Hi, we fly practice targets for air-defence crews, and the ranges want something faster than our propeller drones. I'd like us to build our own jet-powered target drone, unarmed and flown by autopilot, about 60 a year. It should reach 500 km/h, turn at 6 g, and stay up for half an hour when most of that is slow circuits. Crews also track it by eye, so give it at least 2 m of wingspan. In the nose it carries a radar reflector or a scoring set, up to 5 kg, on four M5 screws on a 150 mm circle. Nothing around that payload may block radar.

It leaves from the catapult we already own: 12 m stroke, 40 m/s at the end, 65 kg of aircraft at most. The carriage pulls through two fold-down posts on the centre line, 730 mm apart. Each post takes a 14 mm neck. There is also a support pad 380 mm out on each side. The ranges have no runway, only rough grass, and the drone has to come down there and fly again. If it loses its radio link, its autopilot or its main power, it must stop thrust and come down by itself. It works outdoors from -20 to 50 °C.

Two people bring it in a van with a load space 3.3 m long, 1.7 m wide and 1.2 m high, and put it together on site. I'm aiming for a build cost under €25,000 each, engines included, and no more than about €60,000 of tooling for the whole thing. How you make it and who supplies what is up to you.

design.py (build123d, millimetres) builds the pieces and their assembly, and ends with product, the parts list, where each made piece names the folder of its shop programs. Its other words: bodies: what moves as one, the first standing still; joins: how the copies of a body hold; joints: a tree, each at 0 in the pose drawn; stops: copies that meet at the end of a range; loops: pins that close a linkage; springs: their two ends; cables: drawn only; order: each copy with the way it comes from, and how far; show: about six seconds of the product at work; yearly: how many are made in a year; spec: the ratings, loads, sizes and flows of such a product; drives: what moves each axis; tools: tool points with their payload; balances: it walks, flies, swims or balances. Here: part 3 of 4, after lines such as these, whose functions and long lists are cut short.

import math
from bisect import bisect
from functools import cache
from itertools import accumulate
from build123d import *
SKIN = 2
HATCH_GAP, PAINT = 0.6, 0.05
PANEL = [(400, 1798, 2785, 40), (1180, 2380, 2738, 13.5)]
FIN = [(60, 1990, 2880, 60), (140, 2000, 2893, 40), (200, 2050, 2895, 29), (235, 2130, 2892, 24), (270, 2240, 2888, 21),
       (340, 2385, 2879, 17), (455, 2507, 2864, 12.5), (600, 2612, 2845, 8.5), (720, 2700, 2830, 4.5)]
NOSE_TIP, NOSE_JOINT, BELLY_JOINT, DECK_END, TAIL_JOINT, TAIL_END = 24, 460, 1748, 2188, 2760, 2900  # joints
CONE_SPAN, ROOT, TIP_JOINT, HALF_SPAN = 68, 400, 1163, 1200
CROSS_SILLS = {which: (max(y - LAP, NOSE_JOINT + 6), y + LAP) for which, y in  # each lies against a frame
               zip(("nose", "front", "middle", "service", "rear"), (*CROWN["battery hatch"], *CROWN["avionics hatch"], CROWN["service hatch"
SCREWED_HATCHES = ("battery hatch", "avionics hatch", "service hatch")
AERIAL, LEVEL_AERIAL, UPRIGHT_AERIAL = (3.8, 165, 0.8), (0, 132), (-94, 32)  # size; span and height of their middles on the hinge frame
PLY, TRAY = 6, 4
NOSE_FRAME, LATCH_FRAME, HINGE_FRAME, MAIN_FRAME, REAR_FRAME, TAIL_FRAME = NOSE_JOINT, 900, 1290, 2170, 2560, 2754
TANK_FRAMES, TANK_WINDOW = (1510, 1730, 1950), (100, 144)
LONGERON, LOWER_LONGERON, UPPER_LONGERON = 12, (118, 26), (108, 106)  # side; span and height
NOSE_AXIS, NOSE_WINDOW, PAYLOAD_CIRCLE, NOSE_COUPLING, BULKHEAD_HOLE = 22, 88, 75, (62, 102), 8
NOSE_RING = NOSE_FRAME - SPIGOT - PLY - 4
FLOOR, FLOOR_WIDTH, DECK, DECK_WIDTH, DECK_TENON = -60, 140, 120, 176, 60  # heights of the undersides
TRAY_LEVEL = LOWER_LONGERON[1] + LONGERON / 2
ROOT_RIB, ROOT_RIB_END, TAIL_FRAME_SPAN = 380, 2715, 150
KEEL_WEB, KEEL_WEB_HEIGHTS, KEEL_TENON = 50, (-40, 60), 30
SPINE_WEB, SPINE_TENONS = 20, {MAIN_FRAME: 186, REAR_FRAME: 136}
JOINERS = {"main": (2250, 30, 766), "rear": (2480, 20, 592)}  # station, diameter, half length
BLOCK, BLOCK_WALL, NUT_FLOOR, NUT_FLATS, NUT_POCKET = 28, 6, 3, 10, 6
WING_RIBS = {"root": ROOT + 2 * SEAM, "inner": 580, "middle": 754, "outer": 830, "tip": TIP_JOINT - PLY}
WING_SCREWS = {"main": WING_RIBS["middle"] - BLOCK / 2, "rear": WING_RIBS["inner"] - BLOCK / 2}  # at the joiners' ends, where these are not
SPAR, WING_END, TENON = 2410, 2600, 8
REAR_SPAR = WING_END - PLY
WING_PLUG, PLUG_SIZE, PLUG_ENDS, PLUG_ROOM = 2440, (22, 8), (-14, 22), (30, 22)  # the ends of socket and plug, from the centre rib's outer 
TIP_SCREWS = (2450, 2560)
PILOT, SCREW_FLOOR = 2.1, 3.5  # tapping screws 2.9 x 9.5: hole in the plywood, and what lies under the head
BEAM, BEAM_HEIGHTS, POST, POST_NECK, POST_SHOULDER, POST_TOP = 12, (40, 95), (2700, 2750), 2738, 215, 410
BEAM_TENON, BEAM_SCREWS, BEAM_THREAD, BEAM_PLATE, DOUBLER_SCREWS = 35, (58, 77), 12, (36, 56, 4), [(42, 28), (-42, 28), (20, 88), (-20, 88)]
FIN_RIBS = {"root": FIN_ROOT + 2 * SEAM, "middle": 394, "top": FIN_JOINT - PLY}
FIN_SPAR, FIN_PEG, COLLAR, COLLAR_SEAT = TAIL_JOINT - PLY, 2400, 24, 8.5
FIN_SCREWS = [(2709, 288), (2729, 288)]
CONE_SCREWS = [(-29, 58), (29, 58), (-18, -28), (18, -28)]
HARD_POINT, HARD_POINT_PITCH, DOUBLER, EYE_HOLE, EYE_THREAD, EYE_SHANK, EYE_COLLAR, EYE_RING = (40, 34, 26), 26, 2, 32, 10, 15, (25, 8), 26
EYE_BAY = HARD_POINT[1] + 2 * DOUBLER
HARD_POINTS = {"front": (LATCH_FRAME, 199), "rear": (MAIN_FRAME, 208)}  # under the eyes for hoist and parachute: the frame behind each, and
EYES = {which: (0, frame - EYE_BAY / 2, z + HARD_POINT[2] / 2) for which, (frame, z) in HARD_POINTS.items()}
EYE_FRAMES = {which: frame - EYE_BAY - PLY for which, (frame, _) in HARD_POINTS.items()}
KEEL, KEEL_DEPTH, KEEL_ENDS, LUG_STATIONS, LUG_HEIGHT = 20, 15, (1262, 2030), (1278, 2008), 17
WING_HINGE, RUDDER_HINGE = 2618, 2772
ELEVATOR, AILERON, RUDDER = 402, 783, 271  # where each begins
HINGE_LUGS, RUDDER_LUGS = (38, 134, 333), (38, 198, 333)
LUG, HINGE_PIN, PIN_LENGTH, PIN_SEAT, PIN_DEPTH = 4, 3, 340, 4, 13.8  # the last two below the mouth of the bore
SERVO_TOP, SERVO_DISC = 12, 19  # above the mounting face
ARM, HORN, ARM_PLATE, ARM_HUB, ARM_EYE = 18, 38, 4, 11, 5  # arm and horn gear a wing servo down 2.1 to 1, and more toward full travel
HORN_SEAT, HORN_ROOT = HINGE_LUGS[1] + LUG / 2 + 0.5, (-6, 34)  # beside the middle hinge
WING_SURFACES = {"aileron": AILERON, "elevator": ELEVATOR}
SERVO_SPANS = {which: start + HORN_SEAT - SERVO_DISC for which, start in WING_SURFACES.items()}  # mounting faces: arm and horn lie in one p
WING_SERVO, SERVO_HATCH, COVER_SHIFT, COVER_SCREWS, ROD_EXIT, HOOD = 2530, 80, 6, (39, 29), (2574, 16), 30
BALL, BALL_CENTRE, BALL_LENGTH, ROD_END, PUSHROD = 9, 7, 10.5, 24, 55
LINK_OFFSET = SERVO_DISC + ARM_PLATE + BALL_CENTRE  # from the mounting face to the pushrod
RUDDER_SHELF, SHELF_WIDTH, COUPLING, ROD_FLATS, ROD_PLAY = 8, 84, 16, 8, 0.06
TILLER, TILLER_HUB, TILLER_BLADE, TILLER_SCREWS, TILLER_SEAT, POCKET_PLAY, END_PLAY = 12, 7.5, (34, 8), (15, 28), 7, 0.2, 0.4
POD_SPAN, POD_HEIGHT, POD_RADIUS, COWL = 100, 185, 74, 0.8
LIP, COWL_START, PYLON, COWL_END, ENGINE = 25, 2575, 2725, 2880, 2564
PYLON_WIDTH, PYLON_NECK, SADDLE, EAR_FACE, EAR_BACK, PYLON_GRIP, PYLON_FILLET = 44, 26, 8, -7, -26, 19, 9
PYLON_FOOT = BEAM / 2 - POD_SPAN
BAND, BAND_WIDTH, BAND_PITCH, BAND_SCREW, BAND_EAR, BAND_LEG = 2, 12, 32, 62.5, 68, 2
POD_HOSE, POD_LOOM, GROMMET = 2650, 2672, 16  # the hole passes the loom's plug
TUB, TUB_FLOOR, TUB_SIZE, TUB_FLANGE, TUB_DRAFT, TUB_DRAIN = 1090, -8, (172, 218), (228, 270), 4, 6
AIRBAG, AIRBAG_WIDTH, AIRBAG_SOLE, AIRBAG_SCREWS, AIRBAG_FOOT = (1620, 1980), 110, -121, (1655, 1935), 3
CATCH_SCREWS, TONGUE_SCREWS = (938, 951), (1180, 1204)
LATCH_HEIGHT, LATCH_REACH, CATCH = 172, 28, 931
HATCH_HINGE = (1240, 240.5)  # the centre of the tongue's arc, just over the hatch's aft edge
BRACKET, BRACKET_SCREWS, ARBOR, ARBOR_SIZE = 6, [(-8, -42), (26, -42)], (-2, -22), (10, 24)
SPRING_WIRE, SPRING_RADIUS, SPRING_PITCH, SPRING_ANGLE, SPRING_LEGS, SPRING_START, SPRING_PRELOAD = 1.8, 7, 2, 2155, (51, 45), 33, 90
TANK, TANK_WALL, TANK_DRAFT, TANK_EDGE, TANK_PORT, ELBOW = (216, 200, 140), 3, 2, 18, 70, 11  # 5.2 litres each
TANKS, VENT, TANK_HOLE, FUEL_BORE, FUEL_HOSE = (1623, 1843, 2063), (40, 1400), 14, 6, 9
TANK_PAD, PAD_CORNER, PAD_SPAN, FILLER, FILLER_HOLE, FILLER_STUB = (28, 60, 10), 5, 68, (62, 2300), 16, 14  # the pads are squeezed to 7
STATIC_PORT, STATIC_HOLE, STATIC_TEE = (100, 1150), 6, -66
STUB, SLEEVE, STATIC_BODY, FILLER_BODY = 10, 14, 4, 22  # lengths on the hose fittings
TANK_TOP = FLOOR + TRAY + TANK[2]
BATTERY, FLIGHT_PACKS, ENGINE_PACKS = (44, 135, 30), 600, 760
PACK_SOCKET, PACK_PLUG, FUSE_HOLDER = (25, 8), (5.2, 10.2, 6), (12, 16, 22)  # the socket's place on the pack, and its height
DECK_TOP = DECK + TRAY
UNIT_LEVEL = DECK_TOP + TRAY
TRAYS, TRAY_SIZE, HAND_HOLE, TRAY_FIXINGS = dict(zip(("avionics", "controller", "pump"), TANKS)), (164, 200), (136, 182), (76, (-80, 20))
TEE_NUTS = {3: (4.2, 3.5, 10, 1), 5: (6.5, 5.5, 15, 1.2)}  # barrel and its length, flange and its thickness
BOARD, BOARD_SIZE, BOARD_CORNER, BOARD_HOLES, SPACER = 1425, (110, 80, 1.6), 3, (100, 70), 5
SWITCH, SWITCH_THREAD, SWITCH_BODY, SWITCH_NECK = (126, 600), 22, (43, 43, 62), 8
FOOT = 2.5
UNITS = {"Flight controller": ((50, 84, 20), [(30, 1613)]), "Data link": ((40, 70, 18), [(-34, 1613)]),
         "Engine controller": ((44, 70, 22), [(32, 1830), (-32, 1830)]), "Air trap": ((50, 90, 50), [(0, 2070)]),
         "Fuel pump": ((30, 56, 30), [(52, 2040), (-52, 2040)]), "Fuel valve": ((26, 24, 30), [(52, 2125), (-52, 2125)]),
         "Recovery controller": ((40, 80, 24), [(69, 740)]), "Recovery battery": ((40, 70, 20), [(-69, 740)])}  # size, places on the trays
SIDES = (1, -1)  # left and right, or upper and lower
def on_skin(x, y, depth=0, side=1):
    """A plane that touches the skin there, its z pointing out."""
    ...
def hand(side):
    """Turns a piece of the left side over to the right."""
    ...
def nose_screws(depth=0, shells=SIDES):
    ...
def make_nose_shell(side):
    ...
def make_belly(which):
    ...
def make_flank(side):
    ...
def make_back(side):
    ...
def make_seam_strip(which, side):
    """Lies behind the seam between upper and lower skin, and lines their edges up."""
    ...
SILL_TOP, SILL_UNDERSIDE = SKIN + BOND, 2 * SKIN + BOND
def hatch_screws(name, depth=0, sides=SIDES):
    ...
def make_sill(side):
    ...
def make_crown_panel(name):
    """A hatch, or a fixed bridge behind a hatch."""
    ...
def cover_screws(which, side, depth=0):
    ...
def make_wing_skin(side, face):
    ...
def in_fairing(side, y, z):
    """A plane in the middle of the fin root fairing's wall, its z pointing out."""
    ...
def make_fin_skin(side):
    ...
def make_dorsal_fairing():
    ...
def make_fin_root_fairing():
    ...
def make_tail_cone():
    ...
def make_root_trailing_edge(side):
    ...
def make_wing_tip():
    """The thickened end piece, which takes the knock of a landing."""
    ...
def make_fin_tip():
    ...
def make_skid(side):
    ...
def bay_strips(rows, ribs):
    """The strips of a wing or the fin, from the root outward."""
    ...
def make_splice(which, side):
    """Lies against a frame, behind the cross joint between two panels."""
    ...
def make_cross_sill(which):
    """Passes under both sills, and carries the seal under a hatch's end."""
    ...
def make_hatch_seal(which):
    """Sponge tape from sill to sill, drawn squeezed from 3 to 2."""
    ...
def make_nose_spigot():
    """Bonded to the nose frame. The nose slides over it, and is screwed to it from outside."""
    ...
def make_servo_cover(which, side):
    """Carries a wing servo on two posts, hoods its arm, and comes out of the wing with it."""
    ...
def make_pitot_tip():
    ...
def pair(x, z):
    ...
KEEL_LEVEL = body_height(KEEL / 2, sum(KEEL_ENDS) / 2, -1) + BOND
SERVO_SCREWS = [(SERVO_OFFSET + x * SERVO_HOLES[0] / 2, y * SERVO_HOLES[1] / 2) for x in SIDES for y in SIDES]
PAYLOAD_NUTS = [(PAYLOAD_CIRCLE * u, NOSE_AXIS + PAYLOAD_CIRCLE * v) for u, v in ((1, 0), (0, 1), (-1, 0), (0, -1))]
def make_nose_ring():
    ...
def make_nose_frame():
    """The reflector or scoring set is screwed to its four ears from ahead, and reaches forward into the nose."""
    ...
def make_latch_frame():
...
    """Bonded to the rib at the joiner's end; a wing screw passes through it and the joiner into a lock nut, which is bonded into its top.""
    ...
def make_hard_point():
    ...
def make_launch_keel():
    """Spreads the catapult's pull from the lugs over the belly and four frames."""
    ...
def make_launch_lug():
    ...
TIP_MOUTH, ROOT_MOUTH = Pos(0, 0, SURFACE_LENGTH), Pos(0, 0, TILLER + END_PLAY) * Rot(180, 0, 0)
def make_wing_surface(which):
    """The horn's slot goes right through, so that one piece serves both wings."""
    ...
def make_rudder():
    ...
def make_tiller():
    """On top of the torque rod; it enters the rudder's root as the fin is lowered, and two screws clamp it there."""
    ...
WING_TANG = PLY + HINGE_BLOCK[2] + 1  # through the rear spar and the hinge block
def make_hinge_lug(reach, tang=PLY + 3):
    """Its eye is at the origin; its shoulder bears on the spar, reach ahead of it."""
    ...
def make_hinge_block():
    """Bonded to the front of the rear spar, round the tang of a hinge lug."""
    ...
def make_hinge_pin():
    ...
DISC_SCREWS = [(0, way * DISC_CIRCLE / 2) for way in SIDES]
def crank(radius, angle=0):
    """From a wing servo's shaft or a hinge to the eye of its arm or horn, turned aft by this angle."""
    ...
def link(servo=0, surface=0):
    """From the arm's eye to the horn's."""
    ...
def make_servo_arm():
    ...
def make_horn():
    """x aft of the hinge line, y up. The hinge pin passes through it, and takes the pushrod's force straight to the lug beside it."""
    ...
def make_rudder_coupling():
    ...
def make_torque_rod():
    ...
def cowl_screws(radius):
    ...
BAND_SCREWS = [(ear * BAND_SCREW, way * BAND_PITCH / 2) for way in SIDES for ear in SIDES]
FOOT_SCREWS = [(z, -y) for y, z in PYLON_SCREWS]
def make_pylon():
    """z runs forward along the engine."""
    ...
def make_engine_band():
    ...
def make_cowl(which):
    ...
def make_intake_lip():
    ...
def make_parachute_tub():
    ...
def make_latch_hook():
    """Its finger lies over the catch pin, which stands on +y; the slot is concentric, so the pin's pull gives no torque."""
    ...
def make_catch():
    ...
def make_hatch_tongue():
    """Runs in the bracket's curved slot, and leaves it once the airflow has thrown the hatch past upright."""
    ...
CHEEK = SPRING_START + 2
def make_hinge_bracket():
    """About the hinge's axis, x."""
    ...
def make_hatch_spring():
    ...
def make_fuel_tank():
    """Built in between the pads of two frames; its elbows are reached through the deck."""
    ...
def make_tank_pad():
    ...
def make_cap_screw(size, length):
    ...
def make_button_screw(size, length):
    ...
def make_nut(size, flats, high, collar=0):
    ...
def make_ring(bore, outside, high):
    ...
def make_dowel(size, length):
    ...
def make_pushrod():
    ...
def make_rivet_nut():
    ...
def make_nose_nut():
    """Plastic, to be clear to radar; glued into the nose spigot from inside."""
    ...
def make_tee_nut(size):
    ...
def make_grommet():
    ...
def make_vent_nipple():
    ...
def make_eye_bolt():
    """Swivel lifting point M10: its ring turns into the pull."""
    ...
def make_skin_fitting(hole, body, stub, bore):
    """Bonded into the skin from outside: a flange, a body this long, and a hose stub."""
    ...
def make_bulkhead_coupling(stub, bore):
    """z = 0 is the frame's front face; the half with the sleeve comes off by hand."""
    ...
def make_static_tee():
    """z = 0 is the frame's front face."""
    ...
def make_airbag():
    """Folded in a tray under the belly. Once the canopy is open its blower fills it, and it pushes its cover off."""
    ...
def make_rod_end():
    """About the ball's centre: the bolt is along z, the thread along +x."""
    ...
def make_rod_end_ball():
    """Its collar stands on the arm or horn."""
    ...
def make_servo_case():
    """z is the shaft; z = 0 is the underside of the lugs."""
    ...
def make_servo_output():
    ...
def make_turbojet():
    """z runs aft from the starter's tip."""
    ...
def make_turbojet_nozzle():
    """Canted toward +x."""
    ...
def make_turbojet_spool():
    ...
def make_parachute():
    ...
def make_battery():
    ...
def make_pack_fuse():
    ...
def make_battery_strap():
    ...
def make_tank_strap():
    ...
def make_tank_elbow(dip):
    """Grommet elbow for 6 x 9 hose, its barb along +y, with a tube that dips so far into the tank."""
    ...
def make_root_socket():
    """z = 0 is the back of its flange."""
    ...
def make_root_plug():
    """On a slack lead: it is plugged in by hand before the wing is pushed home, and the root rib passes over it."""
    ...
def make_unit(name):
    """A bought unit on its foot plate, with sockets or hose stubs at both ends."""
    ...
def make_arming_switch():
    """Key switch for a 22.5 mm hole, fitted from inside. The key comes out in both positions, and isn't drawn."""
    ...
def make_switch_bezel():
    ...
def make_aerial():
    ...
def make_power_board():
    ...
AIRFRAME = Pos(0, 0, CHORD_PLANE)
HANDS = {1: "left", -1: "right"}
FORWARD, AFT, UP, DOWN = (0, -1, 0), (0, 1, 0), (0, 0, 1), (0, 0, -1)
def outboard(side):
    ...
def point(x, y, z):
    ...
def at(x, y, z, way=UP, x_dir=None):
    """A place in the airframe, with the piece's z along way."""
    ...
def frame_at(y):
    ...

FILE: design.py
def in_wing(side, x, y=0):
    """In either wing, which are the same turned over: the piece's z points outboard, its x aft."""
    return at(side * x, y, 0, outboard(side))


def in_fin(z, y=0):
    return at(0, y, z, UP, AFT)


def in_pod(side, y, way):
    return at(side * POD_SPAN, y, POD_HEIGHT, way, outboard(side))


def on(plane):
    return AIRFRAME * plane.location


WING_DRIVES = [(which, s) for which in WING_SURFACES for s in SIDES]
# Each servo: its shaft's foot, the shaft's direction, where the case points, where the arm points
SERVOS = {**{f"{HANDS[s]} {which}": ((s * SERVO_SPANS[which], WING_SERVO, 0), outboard(s), AFT, tuple(crank(1))) for which, s in WING_DRIVES},
          "rudder": ((0, RUDDER_HINGE, RUDDER_SHELF), UP, outboard(-1), AFT),
          "latch": ((0, LATCH_FRAME + PLY, LATCH_HEIGHT), AFT, outboard(1), outboard(-1))}
CASES = [at(*foot, shaft, case) for foot, shaft, case, _ in SERVOS.values()]
OUTPUTS = [at(*foot, shaft, arm) for foot, shaft, _, arm in SERVOS.values()]
DISCS = [output * Pos(0, 0, SERVO_DISC) for output in OUTPUTS]
SURFACES = [in_wing(s, WING_SURFACES[which], WING_HINGE) for which, s in WING_DRIVES] + [in_fin(RUDDER, RUDDER_HINGE)]
PIN_MOUTHS = [place * mouth for place, mouth in zip(SURFACES, [TIP_MOUTH] * 4 + [ROOT_MOUTH])]
ROD_ENDS = [at(*(Vector(s * (SERVO_SPANS[which] + LINK_OFFSET), y, 0) + crank(radius)), outboard(s), tuple(link() * way))
            for which, s in WING_DRIVES for y, radius, way in ((WING_SERVO, ARM, 1), (WING_HINGE, HORN, -1))]
PYLONS = [in_pod(s, PYLON, FORWARD) for s in SIDES]
HARD_POINT_HEADS = [at(x, frame + PLY, z, AFT) for frame, height in HARD_POINTS.values() for x, z in pair(HARD_POINT_PITCH / 2, height)]
HARD_POINT_NUTS = [seat * Pos(0, 0, -EYE_BAY - 2 * PLY) * Rot(180, 0, 0) for seat in HARD_POINT_HEADS]
LAUNCH_LUGS = [at(0, y, KEEL_LEVEL, DOWN) for y in LUG_STATIONS]
SPRING_SEAT = at(SPRING_START, *HATCH_HINGE, outboard(1)) * Pos(*ARBOR)
WING_SCREW_SEATS = [at(s * WING_SCREWS[which], y, -d / 2 - BLOCK_WALL, DOWN) for which, (y, d, _) in JOINERS.items() for s in SIDES]
TANK_PLACES = [at(0, y, TANK_TOP - TANK[2] / 2) for y in TANKS]
PAD_FRAMES = [face for ahead, behind in zip(TANK_FRAMES, (*TANK_FRAMES[1:], MAIN_FRAME)) for face in ((ahead + PLY, AFT), (behind, FORWARD))]
STATIC_PORTS = [on_skin(x, y, side=-1) for x, y in pair(*STATIC_PORT)]
WASHER = {3: 0.5, 4: 0.8, 5: 1, 6: 1.6}
BOARD_TOP = DECK_TOP + SPACER + BOARD_SIZE[2]
PACK_LEVEL = TRAY_LEVEL + TRAY


def pack_socket(side, y, above=0):
    return (side * BATTERY[0] / 2, y + PACK_SOCKET[0], PACK_LEVEL + BATTERY[2] + PACK_SOCKET[1] + above)


def unit_level(y):
    return UNIT_LEVEL if y > HINGE_FRAME else PACK_LEVEL


if __name__ == "__main__":
    tapping_screw, button_screw = make_button_screw(2.9, 9.5), make_button_screw(4, 8)
    short_m3, long_m3, m4_screw, m5_screw = make_cap_screw(3, 8), make_cap_screw(3, 20), make_cap_screw(4, 20), make_cap_screw(5, 16)
    deck_screw, band_screw, pylon_screw = make_cap_screw(3, 12), make_cap_screw(4, 12), make_cap_screw(6, 30)
    main_screw, rear_screw, m6_nut = make_cap_screw(6, 50), make_cap_screw(6, 40), make_nut(6, NUT_FLATS, 5.2, 1.8)
    fin_screw, lug_screw, pin_screw = make_button_screw(4, 12), make_button_screw(8, 30), make_button_screw(4.2, 9.5)
    m3_nut, m4_nut, thin_nut = make_nut(3, 5.5, 2.4, 1.6), make_nut(4, 7, 3.2, 1.8), make_nut(4, 7, 2)
    m3_washer, m4_washer, m5_washer = make_ring(3.2, 7, WASHER[3]), make_ring(4.3, 9, WASHER[4]), make_ring(5.3, 10, WASHER[5])
    m6_washer, spacer = make_ring(6.4, 12, WASHER[6]), make_ring(3.2, 7, SPACER)
    rivet_nut, nose_nut, tee_nut, eye_bolt, tiller_screw = make_rivet_nut(), make_nose_nut(), make_tee_nut(5), make_eye_bolt(), make_button_screw(4, 10)
    rod_end, rod_end_ball, pushrod = make_rod_end(), make_rod_end_ball(), make_pushrod()
    long_m5, m5_nut, deck_nut, grommet, pack_fuse = make_cap_screw(5, 60), make_nut(5, 8, 4.7, 1.5), make_tee_nut(3), make_grommet(), make_pack_fuse()
    servo_case, servo_output, servo_arm, horn = make_servo_case(), make_servo_output(), make_servo_arm(), make_horn()
    lower_longeron, upper_longeron, keel_web, centre_rib = make_longeron("lower"), make_longeron("upper"), make_keel_web(), make_centre_rib()
    ribs, blocks = {which: make_wing_rib(which) for which in WING_RIBS}, {which: make_joiner_block(which) for which in JOINERS}
    wing_spar, rear_spar, wing_tip, aileron, elevator = make_wing_spar(), make_rear_spar(), make_wing_tip(), make_wing_surface("aileron"), make_wing_surface("elevator")
    wing_lug, hinge_block = make_hinge_lug(WING_HINGE - WING_END, WING_TANG), make_hinge_block()
    rudder_lug, hinge_pin = make_hinge_lug(RUDDER_HINGE - TAIL_JOINT), make_hinge_pin()
    pylon, band, front_cowl, rear_cowl, lip = make_pylon(), make_engine_band(), make_cowl("front"), make_cowl("rear"), make_intake_lip()
    turbojet, spool, nozzle, hard_point, launch_lug = make_turbojet(), make_turbojet_spool(), make_turbojet_nozzle(), make_hard_point(), make_launch_lug()
    tank, tank_strap, vent_elbow, pick_up = make_fuel_tank(), make_tank_strap(), make_tank_elbow(8), make_tank_elbow(TANK[2] - 7)
    battery, battery_strap, wing_socket, wing_plug = make_battery(), make_battery_strap(), make_root_socket(), make_root_plug()
    units = {name: [at(x, y, unit_level(y)) * unit for x, y in places] for name, (_, places) in UNITS.items() for unit in [make_unit(name)]}
    wing_strips, fin_strips, doublers = bay_strips(PANEL, WING_RIBS), bay_strips(FIN, FIN_RIBS), {which: make_eye_doubler(which) for which in EYES}
    aerial, spine_web, tank_pad, battery_stop = make_aerial(), make_spine_web(), make_tank_pad(), make_battery_stop()
    eye_seal, static_port = make_ring(EYE_COLLAR[0], EYE_HOLE + 4, EYE_COLLAR[1] + 2.5), make_skin_fitting(STATIC_HOLE, STATIC_BODY, 3, 1.5)

    assembly = Compound(children=[
        AIRFRAME * make_belly("front"),  # Front belly-1
        AIRFRAME * make_belly("rear"),  # Rear belly-1
        AIRFRAME * make_flank(1),  # Left flank-1
        AIRFRAME * make_flank(-1),  # Right flank-1
        AIRFRAME * make_back(1),  # Left aft skin-1
        AIRFRAME * make_back(-1),  # Right aft skin-1
        AIRFRAME * make_sill(1),  # Left sill-1
        AIRFRAME * make_sill(-1),  # Right sill-1
        AIRFRAME * make_crown_panel("battery hatch"),  # Battery hatch-1
        AIRFRAME * make_crown_panel("front bridge"),  # Front bridge-1
        AIRFRAME * make_crown_panel("parachute hatch"),  # Parachute hatch-1
        AIRFRAME * make_crown_panel("middle bridge"),  # Middle bridge-1
        AIRFRAME * make_crown_panel("avionics hatch"),  # Avionics hatch-1
        AIRFRAME * make_crown_panel("service hatch"),  # Service hatch-1
        AIRFRAME * make_crown_panel("rear bridge"),  # Rear bridge-1
        AIRFRAME * make_cross_sill("nose"),  # Nose cross sill-1
        AIRFRAME * make_cross_sill("front"),  # Front cross sill-1
        AIRFRAME * make_cross_sill("middle"),  # Middle cross sill-1
        AIRFRAME * make_cross_sill("service"),  # Service cross sill-1
        AIRFRAME * make_cross_sill("rear"),  # Rear cross sill-1
        AIRFRAME * make_hatch_seal("nose"),  # Nose hatch seal-1
        AIRFRAME * make_hatch_seal("front"),  # Front hatch seal-1
        AIRFRAME * make_hatch_seal("middle"),  # Middle hatch seal-1
        AIRFRAME * make_hatch_seal("service"),  # Service hatch seal-1
        AIRFRAME * make_hatch_seal("rear"),  # Rear hatch seal-1
        AIRFRAME * make_seam_strip("body", 1),  # Left seam strip-1
        AIRFRAME * make_seam_strip("body", -1),  # Right seam strip-1
        AIRFRAME * make_splice("belly", 1),  # Left belly splice-1
        AIRFRAME * make_splice("belly", -1),  # Right belly splice-1
        AIRFRAME * make_splice("back", 1),  # Left back splice-1
        AIRFRAME * make_splice("back", -1),  # Right back splice-1
        *[on(p) * rivet_nut for s in SIDES for name in SCREWED_HATCHES for p in hatch_screws(name, SILL_TOP, [s])],  # Rivet nut
        *[on(p) * button_screw for s in SIDES for name in SCREWED_HATCHES for p in hatch_screws(name, 0, [s])],  # Hatch screw

        AIRFRAME * make_nose_shell(1),  # Upper nose shell-1
        AIRFRAME * make_nose_shell(-1),  # Lower nose shell-1
        AIRFRAME * make_seam_strip("nose", 1),  # Left nose strip-1
        AIRFRAME * make_seam_strip("nose", -1),  # Right nose strip-1
        at(LEVEL_AERIAL[0], HINGE_FRAME + PLY, LEVEL_AERIAL[1], FORWARD, UP) * aerial,  # Aerial-1
        at(UPRIGHT_AERIAL[0], HINGE_FRAME + PLY, UPRIGHT_AERIAL[1], FORWARD) * aerial,  # Aerial-2
        at(0, 0, 0, AFT) * make_pitot_tip(),  # Pitot tip-1
        frame_at(NOSE_RING) * make_nose_ring(),  # Nose ring-1
        AIRFRAME * make_nose_spigot(),  # Nose spigot-1
        *[at(x, NOSE_FRAME + PLY, z, AFT) * tee_nut for x, z in PAYLOAD_NUTS],  # Tee nut
        *[on(p) * nose_nut for p in nose_screws(SILL_TOP)],  # Nose nut
        *[on(p) * button_screw for p in nose_screws()],  # Nose screw
        at(NOSE_COUPLING[0], NOSE_FRAME, NOSE_COUPLING[1], FORWARD) * make_bulkhead_coupling(5, 3),  # Pitot coupling-1
        *[on(p) * static_port for p in STATIC_PORTS],  # Static port
        at(0, HINGE_FRAME, STATIC_TEE, FORWARD) * make_static_tee(),  # Static tee-1

        frame_at(NOSE_FRAME) * make_nose_frame(),  # Nose frame-1
        frame_at(LATCH_FRAME) * make_latch_frame(),  # Front frame-1
        frame_at(HINGE_FRAME) * make_hinge_frame(),  # Hinge frame-1
        frame_at(TANK_FRAMES[0]) * make_tank_frame(TANK_FRAMES[0]),  # First bay frame-1
        frame_at(TANK_FRAMES[1]) * make_tank_frame(TANK_FRAMES[1]),  # Second bay frame-1
        frame_at(TANK_FRAMES[2]) * make_tank_frame(TANK_FRAMES[2]),  # Third bay frame-1
        frame_at(MAIN_FRAME) * make_tank_frame(MAIN_FRAME),  # Main frame-1
        frame_at(REAR_FRAME) * make_rear_frame(),  # Rear frame-1
        frame_at(TAIL_FRAME) * make_tail_frame(),  # Tail frame-1
        *[at(x, NOSE_FRAME, z) * lower_longeron for x, z in pair(*LOWER_LONGERON)],  # Lower longeron
        *[at(x, LATCH_FRAME, z) * upper_longeron for x, z in pair(*UPPER_LONGERON)],  # Upper longeron

        *[in_wing(1, x) * keel_web for x in (KEEL_WEB, -KEEL_WEB - PLY)],  # Keel web
        *[in_wing(1, x) * spine_web for x in (SPINE_WEB, -SPINE_WEB - PLY)],  # Spine web
        *[in_wing(s, ROOT_RIB) * centre_rib for s in SIDES],  # Centre rib
        at(0, JOINERS["main"][0], 0) * make_joiner("main"),  # Main joiner-1
        at(0, JOINERS["rear"][0], 0) * make_joiner("rear"),  # Rear joiner-1
        in_wing(1, -BEAM / 2) * make_tail_beam(),  # Tail beam-1
        at(0, REAR_FRAME, 0, FORWARD) * make_beam_plate(),  # Beam plate-1
        *[at(0, REAR_FRAME - BEAM_PLATE[2], z, FORWARD) * m5_screw for z in BEAM_SCREWS],  # Beam screw, thread lock
        at(0, TAIL_FRAME, 0, FORWARD) * make_tail_doubler(),  # Tail doubler-1
        *[at(x, TAIL_JOINT, z, AFT) * m4_washer for x, z in DOUBLER_SCREWS],  # Doubler washer
        *[at(x, TAIL_JOINT + WASHER[4], z, AFT) * m4_screw for x, z in DOUBLER_SCREWS],  # Doubler screw
        *[at(x, TAIL_FRAME - BEAM_PLATE[2], z, FORWARD) * m4_nut for x, z in DOUBLER_SCREWS],  # Doubler nut
        in_fin(RUDDER_SHELF - PLY) * make_rudder_shelf(),  # Servo tray-1
        at(0, 0, FLOOR) * make_tank_floor(),  # Bay floor-1
        at(0, 0, TRAY_LEVEL) * make_battery_tray(),  # Battery tray-1
        *[at(0, y + TRAY / 2, PACK_LEVEL, FORWARD) * battery_stop for y in BATTERY_STOPS],  # Battery stop
        at(0, 0, DECK) * make_equipment_deck(),  # Equipment tray-1
        at(0, 0, DECK_TOP) * make_tray("avionics"),  # Avionics tray-1
        at(0, 0, DECK_TOP) * make_tray("controller"),  # Controller tray-1
        at(0, 0, DECK_TOP) * make_tray("pump"),  # Pump tray-1
        frame_at(EYE_FRAMES["front"]) * make_eye_frame("front"),  # Front eye frame-1
        frame_at(EYE_FRAMES["rear"]) * make_eye_frame("rear"),  # Rear eye frame-1
        *[at(x, y, z - HARD_POINT[2] / 2) * hard_point for x, y, z in EYES.values()],  # Hard point
        *[at(0, EYES["front"][1] + way * HARD_POINT[1] / 2, 0, (0, way, 0), (-way, 0, 0)) * doublers["front"] for way in SIDES],  # Front eye doubler
        *[at(0, EYES["rear"][1] + way * HARD_POINT[1] / 2, 0, (0, way, 0), (-way, 0, 0)) * doublers["rear"] for way in SIDES],  # Rear eye doubler
        *[seat * m5_washer for seat in HARD_POINT_HEADS + HARD_POINT_NUTS],  # Hard point washer
        *[seat * Pos(0, 0, WASHER[5]) * long_m5 for seat in HARD_POINT_HEADS],  # Hard point screw
        *[seat * Pos(0, 0, WASHER[5]) * m5_nut for seat in HARD_POINT_NUTS],  # Hard point nut
        *[at(*eye, UP, AFT) * eye_bolt for eye in EYES.values()],  # Eye bolt
        *[at(*eye) * eye_seal for eye in EYES.values()],  # Eye seal
        at(0, 0, KEEL_LEVEL + KEEL_DEPTH / 2) * make_launch_keel(),  # Launch keel-1
        *[place * launch_lug for place in LAUNCH_LUGS],  # Launch lug
        *[place * Pos(0, 0, LUG_HEIGHT) * lug_screw for place in LAUNCH_LUGS],  # Lug screw
        AIRFRAME * make_skid(1),  # Left skid-1
        AIRFRAME * make_skid(-1),  # Right skid-1
        AIRFRAME * make_airbag(),  # Airbag-1
        *[at(0, y, KEEL_LEVEL - SKIN - AIRBAG_FOOT, DOWN) * m5_screw for y in AIRBAG_SCREWS],  # Airbag screw

        AIRFRAME * make_wing_skin(1, 1),  # Left upper wing skin-1
        AIRFRAME * make_wing_skin(1, -1),  # Left lower wing skin-1
        AIRFRAME * make_wing_skin(-1, 1),  # Right upper wing skin-1
        AIRFRAME * make_wing_skin(-1, -1),  # Right lower wing skin-1
        *[in_wing(s, WING_RIBS["root"]) * ribs["root"] for s in SIDES],  # Root rib
        *[in_wing(s, WING_RIBS["inner"]) * ribs["inner"] for s in SIDES],  # Inner rib
        *[in_wing(s, WING_RIBS["middle"]) * ribs["middle"] for s in SIDES],  # Middle rib
        *[in_wing(s, WING_RIBS["outer"]) * ribs["outer"] for s in SIDES],  # Outer rib
        *[in_wing(s, WING_RIBS["tip"]) * ribs["tip"] for s in SIDES],  # Tip rib
        *[AIRFRAME * hand(s) * wing_strips[0] for s in SIDES],  # Root edge strip
        *[AIRFRAME * hand(s) * wing_strips[1] for s in SIDES],  # Inner edge strip
        *[AIRFRAME * hand(s) * wing_strips[2] for s in SIDES],  # Middle edge strip
        *[AIRFRAME * hand(s) * wing_strips[3] for s in SIDES],  # Outer edge strip
        *[at(0, SPAR + PLY, 0, FORWARD, outboard(s)) * wing_spar for s in SIDES],  # Main spar
        *[at(0, WING_END, 0, FORWARD, outboard(s)) * rear_spar for s in SIDES],  # Rear spar
        *[at(s * WING_SCREWS["main"], JOINERS["main"][0], 0, UP, outboard(s)) * blocks["main"] for s in SIDES],  # Main joiner block
        *[at(s * WING_SCREWS["rear"], JOINERS["rear"][0], 0, UP, outboard(s)) * blocks["rear"] for s in SIDES],  # Rear joiner block
        *[seat * m6_washer for seat in WING_SCREW_SEATS],  # Joiner washer
        *[seat * Pos(0, 0, WASHER[6]) * main_screw for seat in WING_SCREW_SEATS[:2]],  # Main joiner screw
        *[seat * Pos(0, 0, WASHER[6]) * rear_screw for seat in WING_SCREW_SEATS[2:]],  # Rear joiner screw
        *[at(s * WING_SCREWS[which], y, d / 2 + NUT_FLOOR) * m6_nut for which, (y, d, _) in JOINERS.items() for s in SIDES],  # Joiner nut
        *[AIRFRAME * hand(s) * wing_tip for s in SIDES],  # Wing tip
        *[in_wing(s, TIP_JOINT + SCREW_FLOOR, y) * tapping_screw for s in SIDES for y in TIP_SCREWS],  # Tip screw
        *[in_wing(s, ROOT_RIB + PLY, WING_PLUG) * wing_socket for s in SIDES],  # Root socket
        *[in_wing(s, ROOT_RIB + PLY, WING_PLUG) * wing_plug for s in SIDES],  # Root plug
        AIRFRAME * make_servo_cover("aileron", 1),  # Left servo cover-1
        AIRFRAME * make_servo_cover("aileron", -1),  # Right servo cover-1
        AIRFRAME * make_servo_cover("elevator", 1),  # Left elevator cover-1
        AIRFRAME * make_servo_cover("elevator", -1),  # Right elevator cover-1
        *[on(p) * rivet_nut for which, s in WING_DRIVES for p in cover_screws(which, s)],  # Cover nut
        *[on(p) * button_screw for which, s in WING_DRIVES for p in cover_screws(which, s, -SKIN)],  # Cover screw
        AIRFRAME * make_root_trailing_edge(1),  # Left trailing fairing-1
        AIRFRAME * make_root_trailing_edge(-1),  # Right trailing fairing-1

        AIRFRAME * make_fin_skin(1),  # Left fin skin-1
        AIRFRAME * make_fin_skin(-1),  # Right fin skin-1
        in_fin(FIN_RIBS["root"]) * make_fin_rib("root"),  # Fin root rib-1
        in_fin(FIN_RIBS["middle"]) * make_fin_rib("middle"),  # Fin middle rib-1
        in_fin(FIN_RIBS["top"]) * make_fin_rib("top"),  # Fin top rib-1
        at(0, FIN_SPAR, 0, AFT, UP) * make_fin_spar(),  # Fin spar-1
        AIRFRAME * fin_strips[0],  # Lower fin strip-1
        AIRFRAME * fin_strips[1],  # Upper fin strip-1
        AIRFRAME * make_fin_collar(),  # Fin collar-1
        *[at(COLLAR_SEAT, y, z, outboard(1)) * fin_screw for y, z in FIN_SCREWS],  # Fin screw
        AIRFRAME * make_fin_tip(),  # Fin tip-1
        AIRFRAME * make_dorsal_fairing(),  # Dorsal fairing-1
        AIRFRAME * make_fin_root_fairing(),  # Fin root fairing-1
        *[on(in_fairing(s, y, POD_HEIGHT)) * grommet for s in SIDES for y in (POD_HOSE, POD_LOOM)],  # Grommet
        AIRFRAME * make_tail_cone(),  # Tail cone-1
        *[at(x, TAIL_JOINT + SCREW_FLOOR, z, AFT) * tapping_screw for x, z in CONE_SCREWS],  # Cone screw

        *[place * aileron for place in SURFACES[:2]],  # Aileron
        *[place * elevator for place in SURFACES[2:4]],  # Elevator
        SURFACES[4] * make_rudder(),  # Rudder-1
        *[place * Pos(0, 0, z - LUG / 2) * wing_lug for place in SURFACES[:4] for z in HINGE_LUGS],  # Hinge lug
        *[at(s * (WING_SURFACES[which] + z), REAR_SPAR, 0, FORWARD) * hinge_block for which, s in WING_DRIVES for z in HINGE_LUGS],  # Hinge block
        *[SURFACES[4] * Pos(0, 0, z - LUG / 2) * rudder_lug for z in RUDDER_LUGS],  # Rudder lug
        *[mouth * Pos(0, 0, -PIN_DEPTH - PIN_LENGTH) * hinge_pin for mouth in PIN_MOUTHS],  # Hinge pin
        *[mouth * Pos(0, 0, -PIN_SEAT) * pin_screw for mouth in PIN_MOUTHS],  # Retaining screw
        *[place * servo_case for place in CASES],  # Servo case
        *[place * servo_output for place in OUTPUTS],  # Servo output
        *[place * Pos(x, y, SCREW_FLOOR) * tapping_screw for place in CASES for x, y in SERVO_SCREWS],  # Servo screw
        *[place * servo_arm for place in DISCS[:4]],  # Servo arm
        *[place * Pos(x, y, ARM_PLATE) * short_m3 for place in DISCS[:4] + DISCS[5:] for x, y in DISC_SCREWS],  # Arm screw
        *[in_wing(1, s * (AILERON + HORN_SEAT + ARM_PLATE / 2) - ARM_PLATE / 2, WING_HINGE) * horn for s in SIDES],  # Aileron horn
        *[in_wing(1, s * (ELEVATOR + HORN_SEAT + ARM_PLATE / 2) - ARM_PLATE / 2, WING_HINGE) * horn for s in SIDES],  # Elevator horn
        *[place * rod_end for place in ROD_ENDS],  # Rod end
        *[place * rod_end_ball for place in ROD_ENDS],  # Rod end ball
        *[place * Pos(0, 0, BALL_LENGTH - BALL_CENTRE) * m4_screw for place in ROD_ENDS],  # Link screw
        *[place * Pos(0, 0, -BALL_CENTRE - ARM_PLATE) * Rot(180, 0, 0) * m4_nut for place in ROD_ENDS],  # Link nut
        *[place * Plane.YZ.offset(ROD_END).location * thin_nut for place in ROD_ENDS],  # Pushrod lock nut
        *[place * Plane.YZ.offset((link().length + PUSHROD) / 2).location * pushrod for place in ROD_ENDS[::2]],  # Pushrod
        DISCS[4] * make_rudder_coupling(),  # Rudder coupling-1
        *[DISCS[4] * Pos(x, y, COUPLING) * long_m3 for x, y in DISC_SCREWS],  # Coupling screw
        DISCS[4] * make_torque_rod(),  # Torque rod-1
        SURFACES[4] * make_tiller(),  # Tiller-1
        *[at(TILLER_SEAT, RUDDER_HINGE + x, RUDDER + TILLER / 2, outboard(1)) * tiller_screw for x in TILLER_SCREWS],  # Tiller screw

        *[place * pylon for place in PYLONS],  # Pylon
        *[place * Plane.YZ.location * Pos(*hole, PYLON_FOOT + PYLON_GRIP) * pylon_screw for place in PYLONS for hole in FOOT_SCREWS],  # Pylon screw
        *[in_pod(s, ENGINE, AFT) * turbojet for s in SIDES],  # Turbojet
        *[in_pod(s, ENGINE, AFT) * spool for s in SIDES],  # Turbojet spool
        *[at(s * POD_SPAN, ENGINE, POD_HEIGHT, AFT, UP) * nozzle for s in SIDES],  # Turbojet nozzle
        *[place * Pos(0, 0, way * BAND_PITCH / 2) * band for place in PYLONS for way in SIDES],  # Engine band
        *[place * Plane.YZ.location * Pos(*hole, -BAND_LEG - BAND) * band_screw for place in PYLONS for hole in BAND_SCREWS],  # Band screw, thread lock
        *[in_pod(s, COWL_START, AFT) * lip for s in SIDES],  # Intake lip
        *[in_pod(s, COWL_START, AFT) * front_cowl for s in SIDES],  # Front cowl
        *[in_pod(s, COWL_END, FORWARD) * rear_cowl for s in SIDES],  # Rear cowl
        *[place * seat.location * button_screw for place in PYLONS for seat in cowl_screws(POD_RADIUS)],  # Cowl screw, thread lock

        at(0, TUB, TUB_FLOOR) * make_parachute_tub(),  # Parachute tub-1
        at(0, TUB, TUB_FLOOR) * make_parachute(),  # Parachute-1
        DISCS[5] * make_latch_hook(),  # Latch hook-1
        AIRFRAME * make_catch(),  # Catch-1
        at(0, CATCH - 9, LATCH_HEIGHT + LATCH_REACH, AFT) * make_dowel(4, 24),  # Catch pin-1
        AIRFRAME * make_hatch_tongue(),  # Hatch tongue-1
        *[on(on_skin(0, y, -PAINT)) * tapping_screw for y in CATCH_SCREWS + TONGUE_SCREWS],  # Catch screw
        at(0, *HATCH_HINGE) * make_hinge_bracket(),  # Hinge bracket-1
        SPRING_SEAT * Pos(0, 0, CHEEK + BRACKET - SPRING_START - ARBOR_SIZE[1]) * make_dowel(*ARBOR_SIZE),  # Spring arbor-1
        SPRING_SEAT * make_hatch_spring(),  # Hatch spring-1
        *[at(x, HINGE_FRAME - BRACKET, HATCH_HINGE[1] + z, FORWARD) * m4_screw for x, z in BRACKET_SCREWS],  # Bracket screw
        *[at(x, HINGE_FRAME + PLY, HATCH_HINGE[1] + z, AFT) * m4_washer for x, z in BRACKET_SCREWS],  # Bracket washer
        *[at(x, HINGE_FRAME + PLY + WASHER[4], HATCH_HINGE[1] + z, AFT) * m4_nut for x, z in BRACKET_SCREWS],  # Bracket nut

        *[place * tank for place in TANK_PLACES],  # Fuel tank
        *[place * tank_strap for place in TANK_PLACES],  # Tank strap
        *[at(x, y, z, way) * tank_pad for y, way in PAD_FRAMES for x, z in pair(PAD_SPAN, TANK_TOP - TANK[2] / 2)],  # Tank pad
        *[at(0, y - TANK_PORT, TANK_TOP, UP, outboard(-1)) * vent_elbow for y in TANKS],  # Inlet elbow
        *[at(0, y + TANK_PORT, TANK_TOP) * pick_up for y in TANKS],  # Pick-up elbow
        on(on_skin(*VENT, side=-1)) * make_vent_nipple(),  # Vent nipple-1
        on(on_skin(*FILLER)) * make_skin_fitting(FILLER_HOLE, FILLER_BODY, 5, 3.5),  # Fuel filler-1
        *[at(s * BATTERY[0] / 2, FLIGHT_PACKS, PACK_LEVEL) * battery for s in SIDES],  # Flight battery
        *[at(s * BATTERY[0] / 2, ENGINE_PACKS, PACK_LEVEL) * battery for s in SIDES],  # Engine battery
        *[at(*pack_socket(s, y)) * pack_fuse for y in (FLIGHT_PACKS, ENGINE_PACKS) for s in SIDES],  # Pack fuse
        *[at(0, y, PACK_LEVEL) * battery_strap for y in (FLIGHT_PACKS, ENGINE_PACKS)],  # Battery strap
        *units["Flight controller"],  # Flight controller
        *units["Data link"],  # Data link
        *units["Engine controller"],  # Engine controller
        *units["Air trap"],  # Air trap
        *units["Fuel pump"],  # Fuel pump
        *units["Fuel valve"],  # Fuel valve
        *units["Recovery controller"],  # Recovery controller
        *units["Recovery battery"],  # Recovery battery
        *[at(x, y, PACK_LEVEL + FOOT) * deck_screw for x, y in RECOVERY_SCREWS],  # Recovery screw
        *[at(x, y, TRAY_LEVEL, DOWN) * deck_nut for x, y in RECOVERY_SCREWS],  # Recovery nut
        on(on_skin(*SWITCH)) * make_arming_switch(),  # Arming switch-1
        on(on_skin(*SWITCH)) * make_switch_bezel(),  # Switch bezel-1
        at(0, BOARD, DECK_TOP + SPACER) * make_power_board(),  # Power board-1
        *[at(x, y, DECK_TOP) * spacer for x, y in BOARD_SCREWS],  # Board spacer
        *[at(x, y, z) * deck_screw for holes, z in ((TRAY_SCREWS, UNIT_LEVEL + WASHER[3]), (BOARD_SCREWS, BOARD_TOP)) for x, y in holes],  # Tray screw
        *[at(x, y, UNIT_LEVEL) * m3_washer for x, y in TRAY_SCREWS],  # Tray washer
        *[at(x, y, DECK, DOWN) * deck_nut for x, y in TRAY_SCREWS + BOARD_SCREWS],  # Tray nut
        *[at(x, y, UNIT_LEVEL + FOOT) * deck_screw for x, y in UNIT_SCREWS],  # Unit screw
        *[at(x, y, DECK_TOP, DOWN) * m3_washer for x, y in UNIT_SCREWS],  # Unit washer
        *[at(x, y, DECK_TOP - WASHER[3], DOWN) * m3_nut for x, y in UNIT_SCREWS],  # Unit nut
    ])


# ======== The product

def copies(name, first, last=None):
    return [f"{name}-{k}" for k in range(first, (last or first) + 1)]


def share(name, k, each):
    """The copies that belong to the k-th of several like groups."""
    return copies(name, (k - 1) * each + 1, k * each)


def made(material, finish, *names):
    return {name: {"folder": name.lower().replace(" ", "_"), "material": material, "finish": finish} for name in names}


def standard(size, *names):
    return {name: {"bought": size} for name in names}


def bought(name, material, finish, grams, *threads, **more):
    return {"bought": name, "material": material, "finish": finish, "grams": grams, **({"threads": threads} if threads else {}), **more}


def thread(size, start, end, male=False):
    return {"male": male, "d": size, "pitch": {3: 0.5, 4: 0.7, 5: 0.8, 10: 1.5, 22: 1}[size], "from": start, "to": end}


RED, BLACK = "#a82410 paint", "black paint"
FRAMES = ["Nose frame", "Front frame", "Hinge frame", "First bay frame", "Second bay frame", "Third bay frame", "Main frame", "Rear frame", "Tail frame"]
RIBS = [f"{which.title()} rib" for which in WING_RIBS]
FIN_FRAME = [f"Fin {which} rib" for which in FIN_RIBS]
LOOSE_TRAYS = [f"{which.title()} tray" for which in TRAYS]
BRIDGES = ["Front bridge", "Middle bridge", "Rear bridge"]
CROSS_SILL_NAMES, HATCH_SEALS = ([f"{which.title()} {piece}" for which in CROSS_SILLS] for piece in ("cross sill", "hatch seal"))
WING_STRIPS, FIN_STRIPS = [f"{which.title()} edge strip" for which in WING_RIBS][:-1], ["Lower fin strip", "Upper fin strip"]
SERVO = "brushless servo 40x20x38, 7.4 V, 5 N m, steel gears 300:1, magnetic encoder, IP54"
BALL_LINK = "rod end bearing M4 with collared ball, PTFE-lined, without play"
TURBOJET = "turbojet engine 240 N, 108 x 346, 132000 rpm, with canted nozzle, starter, igniter, speed encoder and exhaust thermocouple"

PIECES = {
    **made("PC-ABS", RED, "Front belly", "Rear belly", "Left flank", "Right flank", "Left aft skin", "Right aft skin", "Battery hatch", "Parachute hatch",
           "Avionics hatch", "Service hatch", *BRIDGES, "Upper nose shell", "Lower nose shell", "Left upper wing skin", "Left lower wing skin",
           "Right upper wing skin", "Right lower wing skin", "Left fin skin", "Right fin skin", "Left sill", "Right sill"),
    **made("PC-ABS", "grey plastic", "Parachute tub", "Left seam strip", "Right seam strip"),
    **made("PA12", RED, "Aileron", "Elevator", "Rudder", "Wing tip", "Fin tip", "Dorsal fairing", "Fin root fairing", "Tail cone",
           "Left servo cover", "Right servo cover", "Left elevator cover", "Right elevator cover", "Left trailing fairing", "Right trailing fairing", "Left skid", "Right skid"),
    **made("PA12", BLACK, "Intake lip"),
    **made("PA12", "white plastic", "Main joiner block", "Rear joiner block", "Hinge block", "Fin collar", "Catch", "Hatch tongue", "Hinge bracket", "Nose spigot",
           *CROSS_SILL_NAMES, *WING_STRIPS, *FIN_STRIPS, "Left nose strip", "Right nose strip",
           "Left belly splice", "Right belly splice", "Left back splice", "Right back splice"),
    **made("foam", "black foam", "Tank pad"),
    **made("plywood", "plywood", "Nose ring", *FRAMES, *RIBS, *FIN_FRAME, "Keel web", "Centre rib", "Main spar", "Rear spar", "Fin spar",
           "Servo tray", "Bay floor", "Battery tray", "Equipment tray", *LOOSE_TRAYS, "Front eye frame", "Rear eye frame", "Spine web", "Battery stop"),
    **made("spruce", "spruce", "Lower longeron", "Upper longeron"),
    **made("PA12", RED, "Pitot tip"),
    **made("aluminium 6061-T6", "aluminium", "Tail beam", "Hard point", "Pylon", "Rudder coupling", "Torque rod", "Tiller", "Launch keel"),
    **made("aluminium 7075-T6", "aluminium", "Main joiner", "Rear joiner", "Hinge lug", "Rudder lug", "Servo arm", "Aileron horn", "Latch hook",
           "Front eye doubler", "Rear eye doubler", "Tail doubler", "Beam plate"),
    "Elevator horn": {"folder": "aileron_horn", "material": "aluminium 7075-T6", "finish": "aluminium"},
    **made("aluminium 3003-H14", RED, "Front cowl", "Rear cowl"),
    **made("stainless steel 304", "stainless steel", "Engine band", "Hinge pin"),
    **made("stainless steel 303", "stainless steel", "Launch lug"),
    **made("stainless spring steel 301", "stainless steel", "Hatch spring"),
    **made("HDPE", "white plastic", "Fuel tank"),
    **made("FR4", "green plastic", "Power board"),
    # Every screw in a metal thread is locked: by a lock nut, by thread lock, or by a dry nylon patch where it passes through PC-ABS.
    **standard("TAPPING 2.9x9.5", "Servo screw", "Tip screw", "Cone screw", "Catch screw"),
    **standard("ISO7380 M4x8", "Hatch screw", "Cover screw", "Cowl screw, thread lock"),
    **standard("TAPPING 4.2x9.5", "Retaining screw"), **standard("ISO7380 M4x10", "Tiller screw"),
    **standard("ISO7380 M4x12", "Fin screw"), **standard("ISO7380 M8x30", "Lug screw"), **standard("ISO4762 M3x8", "Arm screw"),
    **standard("ISO4762 M3x12", "Tray screw", "Unit screw", "Recovery screw"),
    **standard("ISO4762 M3x20", "Coupling screw"), **standard("ISO4762 M4x12", "Band screw, thread lock"),
    **standard("ISO4762 M4x20", "Bracket screw", "Link screw", "Doubler screw"),
    **standard("ISO4762 M5x16", "Beam screw, thread lock", "Airbag screw"), **standard("ISO4762 M5x60", "Hard point screw"),
    **standard("ISO4762 M6x50", "Main joiner screw"), **standard("ISO4762 M6x40", "Rear joiner screw"), **standard("ISO4762 M6x30", "Pylon screw"),
    **standard("ISO7040 M6", "Joiner nut"), **standard("ISO10511 M3", "Unit nut"),
    **standard("ISO10511 M4", "Bracket nut", "Link nut", "Doubler nut"), **standard("ISO7040 M5", "Hard point nut"), **standard("ISO4035 M4", "Pushrod lock nut"),
    **standard("ISO7089 M3", "Tray washer", "Unit washer"), **standard("ISO7089 M4", "Bracket washer", "Doubler washer"), **standard("ISO7089 M5", "Hard point washer"),
    **standard("ISO7089 M6", "Joiner washer"), **standard("ISO2338 4x24", "Catch pin"), **standard("ISO2338 10x24", "Spring arbor"),
    **standard(f"ROD M4x{PUSHROD}", "Pushrod"),
    **dict.fromkeys(("Rivet nut", "Cover nut"), bought("small-head rivet nut M4", "aluminium", "aluminium", 0.6, thread(4, [0, 0, -0.1], [0, 0, -9]))),
    "Nose nut": bought("collared round nut M4, polyamide", "plastic", "black plastic", 0.5, thread(4, [0, 0, -0.1], [0, 0, -9])),
    "Nose screw": bought("button-head screw M4 x 8, polyamide", "plastic", "black plastic", 0.2, thread(4, [0, 0, 0], [0, 0, -8], True)),
    "Tee nut": bought("pronged T-nut M5", "steel", "zinc steel", 2, thread(5, [0, 0, TEE_NUTS[5][3]], [0, 0, -TEE_NUTS[5][1]])),
    **dict.fromkeys(("Tray nut", "Recovery nut"),
                    bought("pronged T-nut M3", "steel", "zinc steel", 0.8, thread(3, [0, 0, TEE_NUTS[3][3]], [0, 0, -TEE_NUTS[3][1]]))),
    "Eye bolt": bought("swivel eye bolt M10, working load 400 kg in every direction", "steel", "zinc steel", 100,
                       thread(EYE_THREAD, [0, 0, 0], [0, 0, -EYE_SHANK], True)),
    "Eye seal": bought("EPDM sponge ring 25 x 36 x 10.5", "foam", "black foam", 0.9),
    **dict.fromkeys(HATCH_SEALS, bought("self-adhesive EPDM sponge tape, 3 thick", "foam", "black foam", 1.5)),
    "Grommet": bought("split silicone grommet 4.5 x 16", "silicone", "black rubber", 1.5),
    "Pack fuse": bought("in-line fuse holder with XT30 plug and 20 A blade fuse", "plastic", "black plastic", 7),
    "Rod end": bought(BALL_LINK, "aluminium", "aluminium", 3, thread(4, [ROD_END, 0, 0], [ROD_END - 12, 0, 0])),
    "Rod end ball": bought(BALL_LINK, "stainless steel", "stainless steel", 3),
    "Servo case": bought(SERVO, "aluminium", "dark grey paint", 74),
    "Servo output": bought(SERVO, "aluminium", "aluminium", 8, *[thread(3, [x, y, SERVO_DISC], [x, y, SERVO_DISC - 4.5]) for x, y in DISC_SCREWS]),
    "Turbojet": bought(TURBOJET, "stainless steel", "stainless steel", 1200),
    "Turbojet nozzle": bought(TURBOJET, "stainless steel", "stainless steel", 100),
    "Turbojet spool": bought(TURBOJET, "steel", "aluminium", 350),
    "Parachute": bought("two-stage recovery parachute, packed in its bag: drogue 0.5 m2, main canopy 13 m2 with timed reefing, ground release",
                        "fabric", "orange fabric", 2600),
    "Airbag": bought("vented landing airbag 1400 x 600 x 450, packed in its tray, with blower 7.4 V 30 W", "plastic", RED, 550),
    "Tank strap": bought("hook-and-loop strap 20 x 800", "fabric", "black fabric", 14),
    "Battery strap": bought("hook-and-loop strap 20 x 300", "fabric", "black fabric", 6),
    "Inlet elbow": bought("tank elbow for 6 x 9 hose with barbed NBR grommet", "brass", "brass", 12),
    "Pick-up elbow": bought("tank elbow for 6 x 9 hose with barbed NBR grommet, soft dip hose and clunk", "brass", "brass", 26),
    "Vent nipple": bought("bond-in vent nipple for 6 x 9 hose", "aluminium", "aluminium", 3),
    "Fuel filler": bought("bond-in dry-break filler for 4 x 6 hose, FKM seals", "aluminium", "aluminium", 14),
    "Static port": bought("bond-in static port for 2.5 x 4 hose", "aluminium", "aluminium", 1),
    "Static tee": bought("bulkhead tee for 2.5 x 4 hose", "plastic", "white plastic", 1.5),
    "Pitot coupling": bought("bulkhead quick coupling for 4 x 6 hose", "plastic", "white plastic", 4),
    "Flight battery": bought("LiPo battery 7.4 V 6 Ah with protection and thermistor, XT30", "plastic", "blue plastic", 320),
    "Engine battery": bought("LiPo battery 11.1 V 4 Ah with protection and thermistor, XT30", "plastic", "yellow plastic", 330),
    "Recovery battery": bought("LiPo battery 7.4 V 1 Ah with protection, thermistor and 15 A fuse, in a flanged case", "plastic", "blue plastic", 75),
    "Recovery controller": bought("parachute release unit 7.4 V 1 W with watchdog, two 20 A relays, servo and blower outputs", "plastic", "orange plastic", 70),
    "Flight controller": bought("flight controller 5 V 2 W with inertial, satellite, pitot and static sensors and two voltage inputs",
                                "plastic", "dark grey plastic", 110),
    "Data link": bought("radio modem 5 V 1 W with two aerial sockets", "plastic", "black plastic", 60),
    "Aerial": bought("half-wave strip dipole antenna 868 MHz with balun", "copper", "copper", 4),
    "Engine controller": bought("turbine control unit 11.1 V 2 W", "plastic", "black plastic", 70),
    "Air trap": bought("air trap 150 ml with filter and filling stub", "aluminium", "aluminium", 95),
    "Fuel pump": bought("brushless kerosene gear pump 11.1 V 15 W", "aluminium", "blue paint", 90),
    "Fuel valve": bought("solenoid shut-off valve 11.1 V 2 W, normally closed", "brass", "brass", 30),
    "Arming switch": bought("key-operated cam switch, 5 poles, 25 A 24 V DC, IP65", "plastic", "black plastic", 150,
                            thread(SWITCH_THREAD, [0, 0, 4], [0, 0, 0], True)),
    "Switch bezel": bought("ring nut M22 x 1", "aluminium", "aluminium", 3, thread(SWITCH_THREAD, [0, 0, 4], [0, 0, 0])),
    "Root socket": bought("keyed flanged socket, 6 poles, 10 A", "plastic", "green plastic", 5),
    "Root plug": bought("keyed latching plug, 6 poles, 10 A", "plastic", "green plastic", 4),
    "Board spacer": bought("spacer 3.2 x 7 x 5", "aluminium", "aluminium", 0.4),
}


def joined(how, these, those):
    """Each of these to each of those; a name without a number is its first copy."""
    return [[name if name[-1].isdigit() else f"{name}-1" for name in (a, b)] + [how] for a in these for b in those]


def side_joins(k, side):
    name = HANDS[side].title()
    ribs, skins = [f"{rib}-{k}" for rib in RIBS], [f"{name} upper wing skin", f"{name} lower wing skin"]
    spars, strips = [f"Main spar-{k}", f"Rear spar-{k}"], [f"{strip}-{k}" for strip in WING_STRIPS]
    lugs, blocks = (share(piece, k, 3) + share(piece, k + 2, 3) for piece in ("Hinge lug", "Hinge block"))
    return [*joined("glue", [f"Lower longeron-{k}"], FRAMES[:8]), *joined("glue", [f"Upper longeron-{k}"], FRAMES[1:7] + ["Parachute tub", "Rear eye frame"]),
            *joined("glue", [f"Lower longeron-{k}"], ["Battery tray"]),
            *joined("glue", [f"Keel web-{k}"], FRAMES[6:8] + ["Main joiner", "Rear joiner"]),
            *joined("glue", [f"Spine web-{k}"], FRAMES[6:8] + [f"{name} aft skin"]),
            *joined("glue", [f"{name} seam strip"], [f"{name} flank", "Front belly"]), *joined("glue", [f"{name} nose strip"], ["Upper nose shell", "Lower nose shell"]),
            *joined("glue", [f"{name} belly splice"], ["Second bay frame", "Front belly", "Rear belly"]),
            *joined("glue", [f"{name} back splice"], ["Main frame", "Rear bridge", f"{name} flank", f"{name} aft skin"]),
            *joined("glue", [f"Centre rib-{k}"], FRAMES[5:8] + ["Main joiner", "Rear joiner", "Rear belly", f"{name} flank", f"{name} aft skin", f"Root socket-{k}"]),
            *joined("glue", [f"{name} sill"], BRIDGES + CROSS_SILL_NAMES + [f"{name} flank"]), *joined("crimp", share("Rivet nut", k, 6), [f"{name} sill"]),
            *joined("glue", [f"{name} flank"], FRAMES[:7] + ["Front belly", "Rear belly", "Front eye frame", "Rear eye frame"]),
            *joined("glue", [f"{name} aft skin"], FRAMES[7:] + ["Dorsal fairing", "Fin root fairing"]),
            *joined("glue", [f"{name} trailing fairing"], ["Tail frame", "Rear belly", f"{name} aft skin"]), *joined("glue", [f"{name} skid"], ["Rear belly"]),
            *joined("glue", ribs, spars), *joined("glue", skins, ribs + spars + strips), *joined("glue", skins[:1], skins[1:]),
            *[[strip, rib, "glue"] for strip, rib in zip(strips, ribs)],
            [f"Main joiner block-{k}", f"Middle rib-{k}", "glue"], [f"Rear joiner block-{k}", f"Inner rib-{k}", "glue"], [f"Root plug-{k}", f"Root socket-{k}", "snap"],
            [f"Joiner nut-{k}", f"Main joiner block-{k}", "glue"], [f"Joiner nut-{k + 2}", f"Rear joiner block-{k}", "glue"],
            *joined("glue", lugs + blocks, spars[1:]), *[[lug, block, "glue"] for lug, block in zip(lugs, blocks)],
            *joined("crimp", share("Cover nut", k, 4) + share("Cover nut", k + 2, 4), skins[1:]),
            *[[f"{which.title()} horn-{k}", f"{which.title()}-{k}", "glue"] for which in WING_SURFACES], *joined("snap", share("Grommet", k, 2), ["Fin root fairing"]),
            [f"Pack fuse-{k}", f"Flight battery-{k}", "press"], [f"Pack fuse-{k + 2}", f"Engine battery-{k}", "press"],  # plugs, held by their sprung contacts
            *joined("glue", [f"{name} fin skin"], FIN_FRAME + FIN_STRIPS + ["Fin spar", "Fin collar"]), *joined("glue", [FIN_STRIPS[k - 1]], [FIN_FRAME[k - 1]]),
            *joined("glue", [f"Intake lip-{k}"], [f"Front cowl-{k}"]), *joined("clamp", share("Engine band", k, 2), [f"Turbojet-{k}"]),
            *joined("tie", ["Battery strap-1"], [f"Flight battery-{k}"]), *joined("tie", ["Battery strap-2"], [f"Engine battery-{k}"]),
            *joined("tie", [f"Battery strap-{k}"], ["Battery tray"])]


JOINS = [*side_joins(1, 1), *side_joins(2, -1),
         *joined("glue", ["Front belly"], FRAMES[:5] + ["Vent nipple", *copies("Static port", 1, 2)]), *joined("glue", ["Fuel filler"], ["Left aft skin"]),
         *joined("glue", ["Launch keel"], FRAMES[2:6] + ["Front belly", "Rear belly"]),
         *joined("glue", ["Front eye frame"], ["Front bridge"]), *joined("glue", ["Rear eye frame"], ["Rear bridge"]),
         *joined("glue", ["Rear belly"], FRAMES[5:] + ["Front belly"]),
         *[[f"{which} eye doubler-{k}", f"{frame}-1", "glue"] for which, behind in (("Front", "Front frame"), ("Rear", "Main frame"))
           for k, frame in enumerate((behind, f"{which} eye frame"), 1)],

         *[join for sill, seal, frame in zip(CROSS_SILL_NAMES, HATCH_SEALS, ("Nose frame", "Front eye frame", "Hinge frame", "Second bay frame", "Rear eye frame"))
           for join in joined("glue", [sill], [seal, frame])],
         *joined("glue", ["Nose frame"], ["Nose spigot", "Pitot coupling"]), *joined("glue", copies("Nose nut", 1, 6), ["Nose spigot"]),
         *joined("glue", ["Hinge frame"], ["Static tee", *copies("Aerial", 1, 2)]),
         *joined("glue", ["Tail doubler"], ["Tail frame", "Tail beam"]), *joined("glue", copies("Battery stop", 1, 4), ["Battery tray"]),
         *joined("glue", ["Front bridge"], ["Front frame"]), *joined("glue", ["Middle bridge"], ["Hinge frame"]), *joined("glue", ["Left fin skin"], ["Right fin skin"]),
         *joined("glue", ["Bay floor"], FRAMES[3:7]), *joined("glue", ["Equipment tray"], FRAMES[2:7]), *joined("glue", ["Tail beam", "Servo tray"], FRAMES[7:]),
         *joined("glue", ["Upper nose shell", "Lower nose shell"], ["Nose ring", "Pitot tip"]),  # the resin that pots the pitot tip's spigot isn't drawn
         *joined("glue", ["Upper nose shell"], ["Lower nose shell"]),
         *joined("press", copies("Tee nut", 1, 4), ["Nose frame"]),  # T-nuts hold by their prongs, which aren't drawn
         *joined("press", copies("Tray nut", 1, len(TRAY_SCREWS + BOARD_SCREWS)), ["Equipment tray"]),
         *joined("press", copies("Recovery nut", 1, len(RECOVERY_SCREWS)), ["Battery tray"]),
         *joined("glue", ["Fin spar"], FIN_FRAME + copies("Rudder lug", 1, 3)), *joined("glue", ["Fin tip"], ["Fin top rib", "Fin spar"]),
         *joined("glue", ["Fin collar"], ["Fin root rib"]), *joined("glue", ["Torque rod"], ["Rudder coupling", "Tiller"]),
         *joined("glue", ["Catch", "Hatch tongue"], ["Parachute hatch"]), *joined("glue", ["Catch pin"], ["Catch"]), *joined("glue", ["Spring arbor"], ["Hinge bracket"]),
         *joined("rests", ["Parachute"], ["Parachute tub"]), *[[f"Eye seal-{k}", f"Hard point-{k}", "glue"] for k in (1, 2)],
         *[[f"Tank strap-{k}", f"Fuel tank-{k}", "tie"] for k in (1, 2, 3)], *joined("glue", copies("Tank strap", 1, 3), ["Bay floor"]),  # they pass under it
         *[join for k in range(1, 7) for join in joined("glue", share("Tank pad", k, 2), [FRAMES[3 + k // 2]])],
         # An elbow is held and sealed by its barbed rubber grommet, which is drawn squeezed and as one with it
         *[join for k in (1, 2, 3) for join in joined("press", [f"Inlet elbow-{k}", f"Pick-up elbow-{k}"], [f"Fuel tank-{k}"])]]

BODIES = {"airframe": ["Main frame-1"],
          "rudder": ["Rudder-1", "Hinge pin-5", "Retaining screw-5", "Servo output-5", "Rudder coupling-1", "Torque rod-1", "Tiller-1",
                     *copies("Coupling screw", 1, 2), *copies("Tiller screw", 1, 2)],
          "latch": ["Latch hook-1", "Servo output-6", *share("Arm screw", 5, 2)],
          "parachute hatch": ["Parachute hatch-1", "Hatch tongue-1", "Catch-1", "Catch pin-1", *copies("Catch screw", 1, 4)]}


def hinge(name, place, axis, travel=None, on="airframe", **more):
    return {"name": name, "type": "hinge", "on": on, "moves": name, "at": point(*place), "axis": axis, **({"range": travel} if travel else {}), **more}


def servo_drive(joint, k):
    """A surface has its full travel up to 230 km/h; faster, the flight controller allows less: 5 degrees at 500 km/h, and never more than gives 6 g.
    An elevator then takes up to 5.6 N m at full travel, where the link gears 3.7 to 1 or more, and 4.6 N m at 5 degrees, where it gears 2.1 to 1:
    1.5 N m at its servo, and 2.2 for the seconds of a pull-out."""
    return {"joint": joint, "by": [f"Servo case-{k}", f"Servo output-{k}"], "rated": 2, "peak": 5, "speed": 500}


SPANWISE = outboard(1)
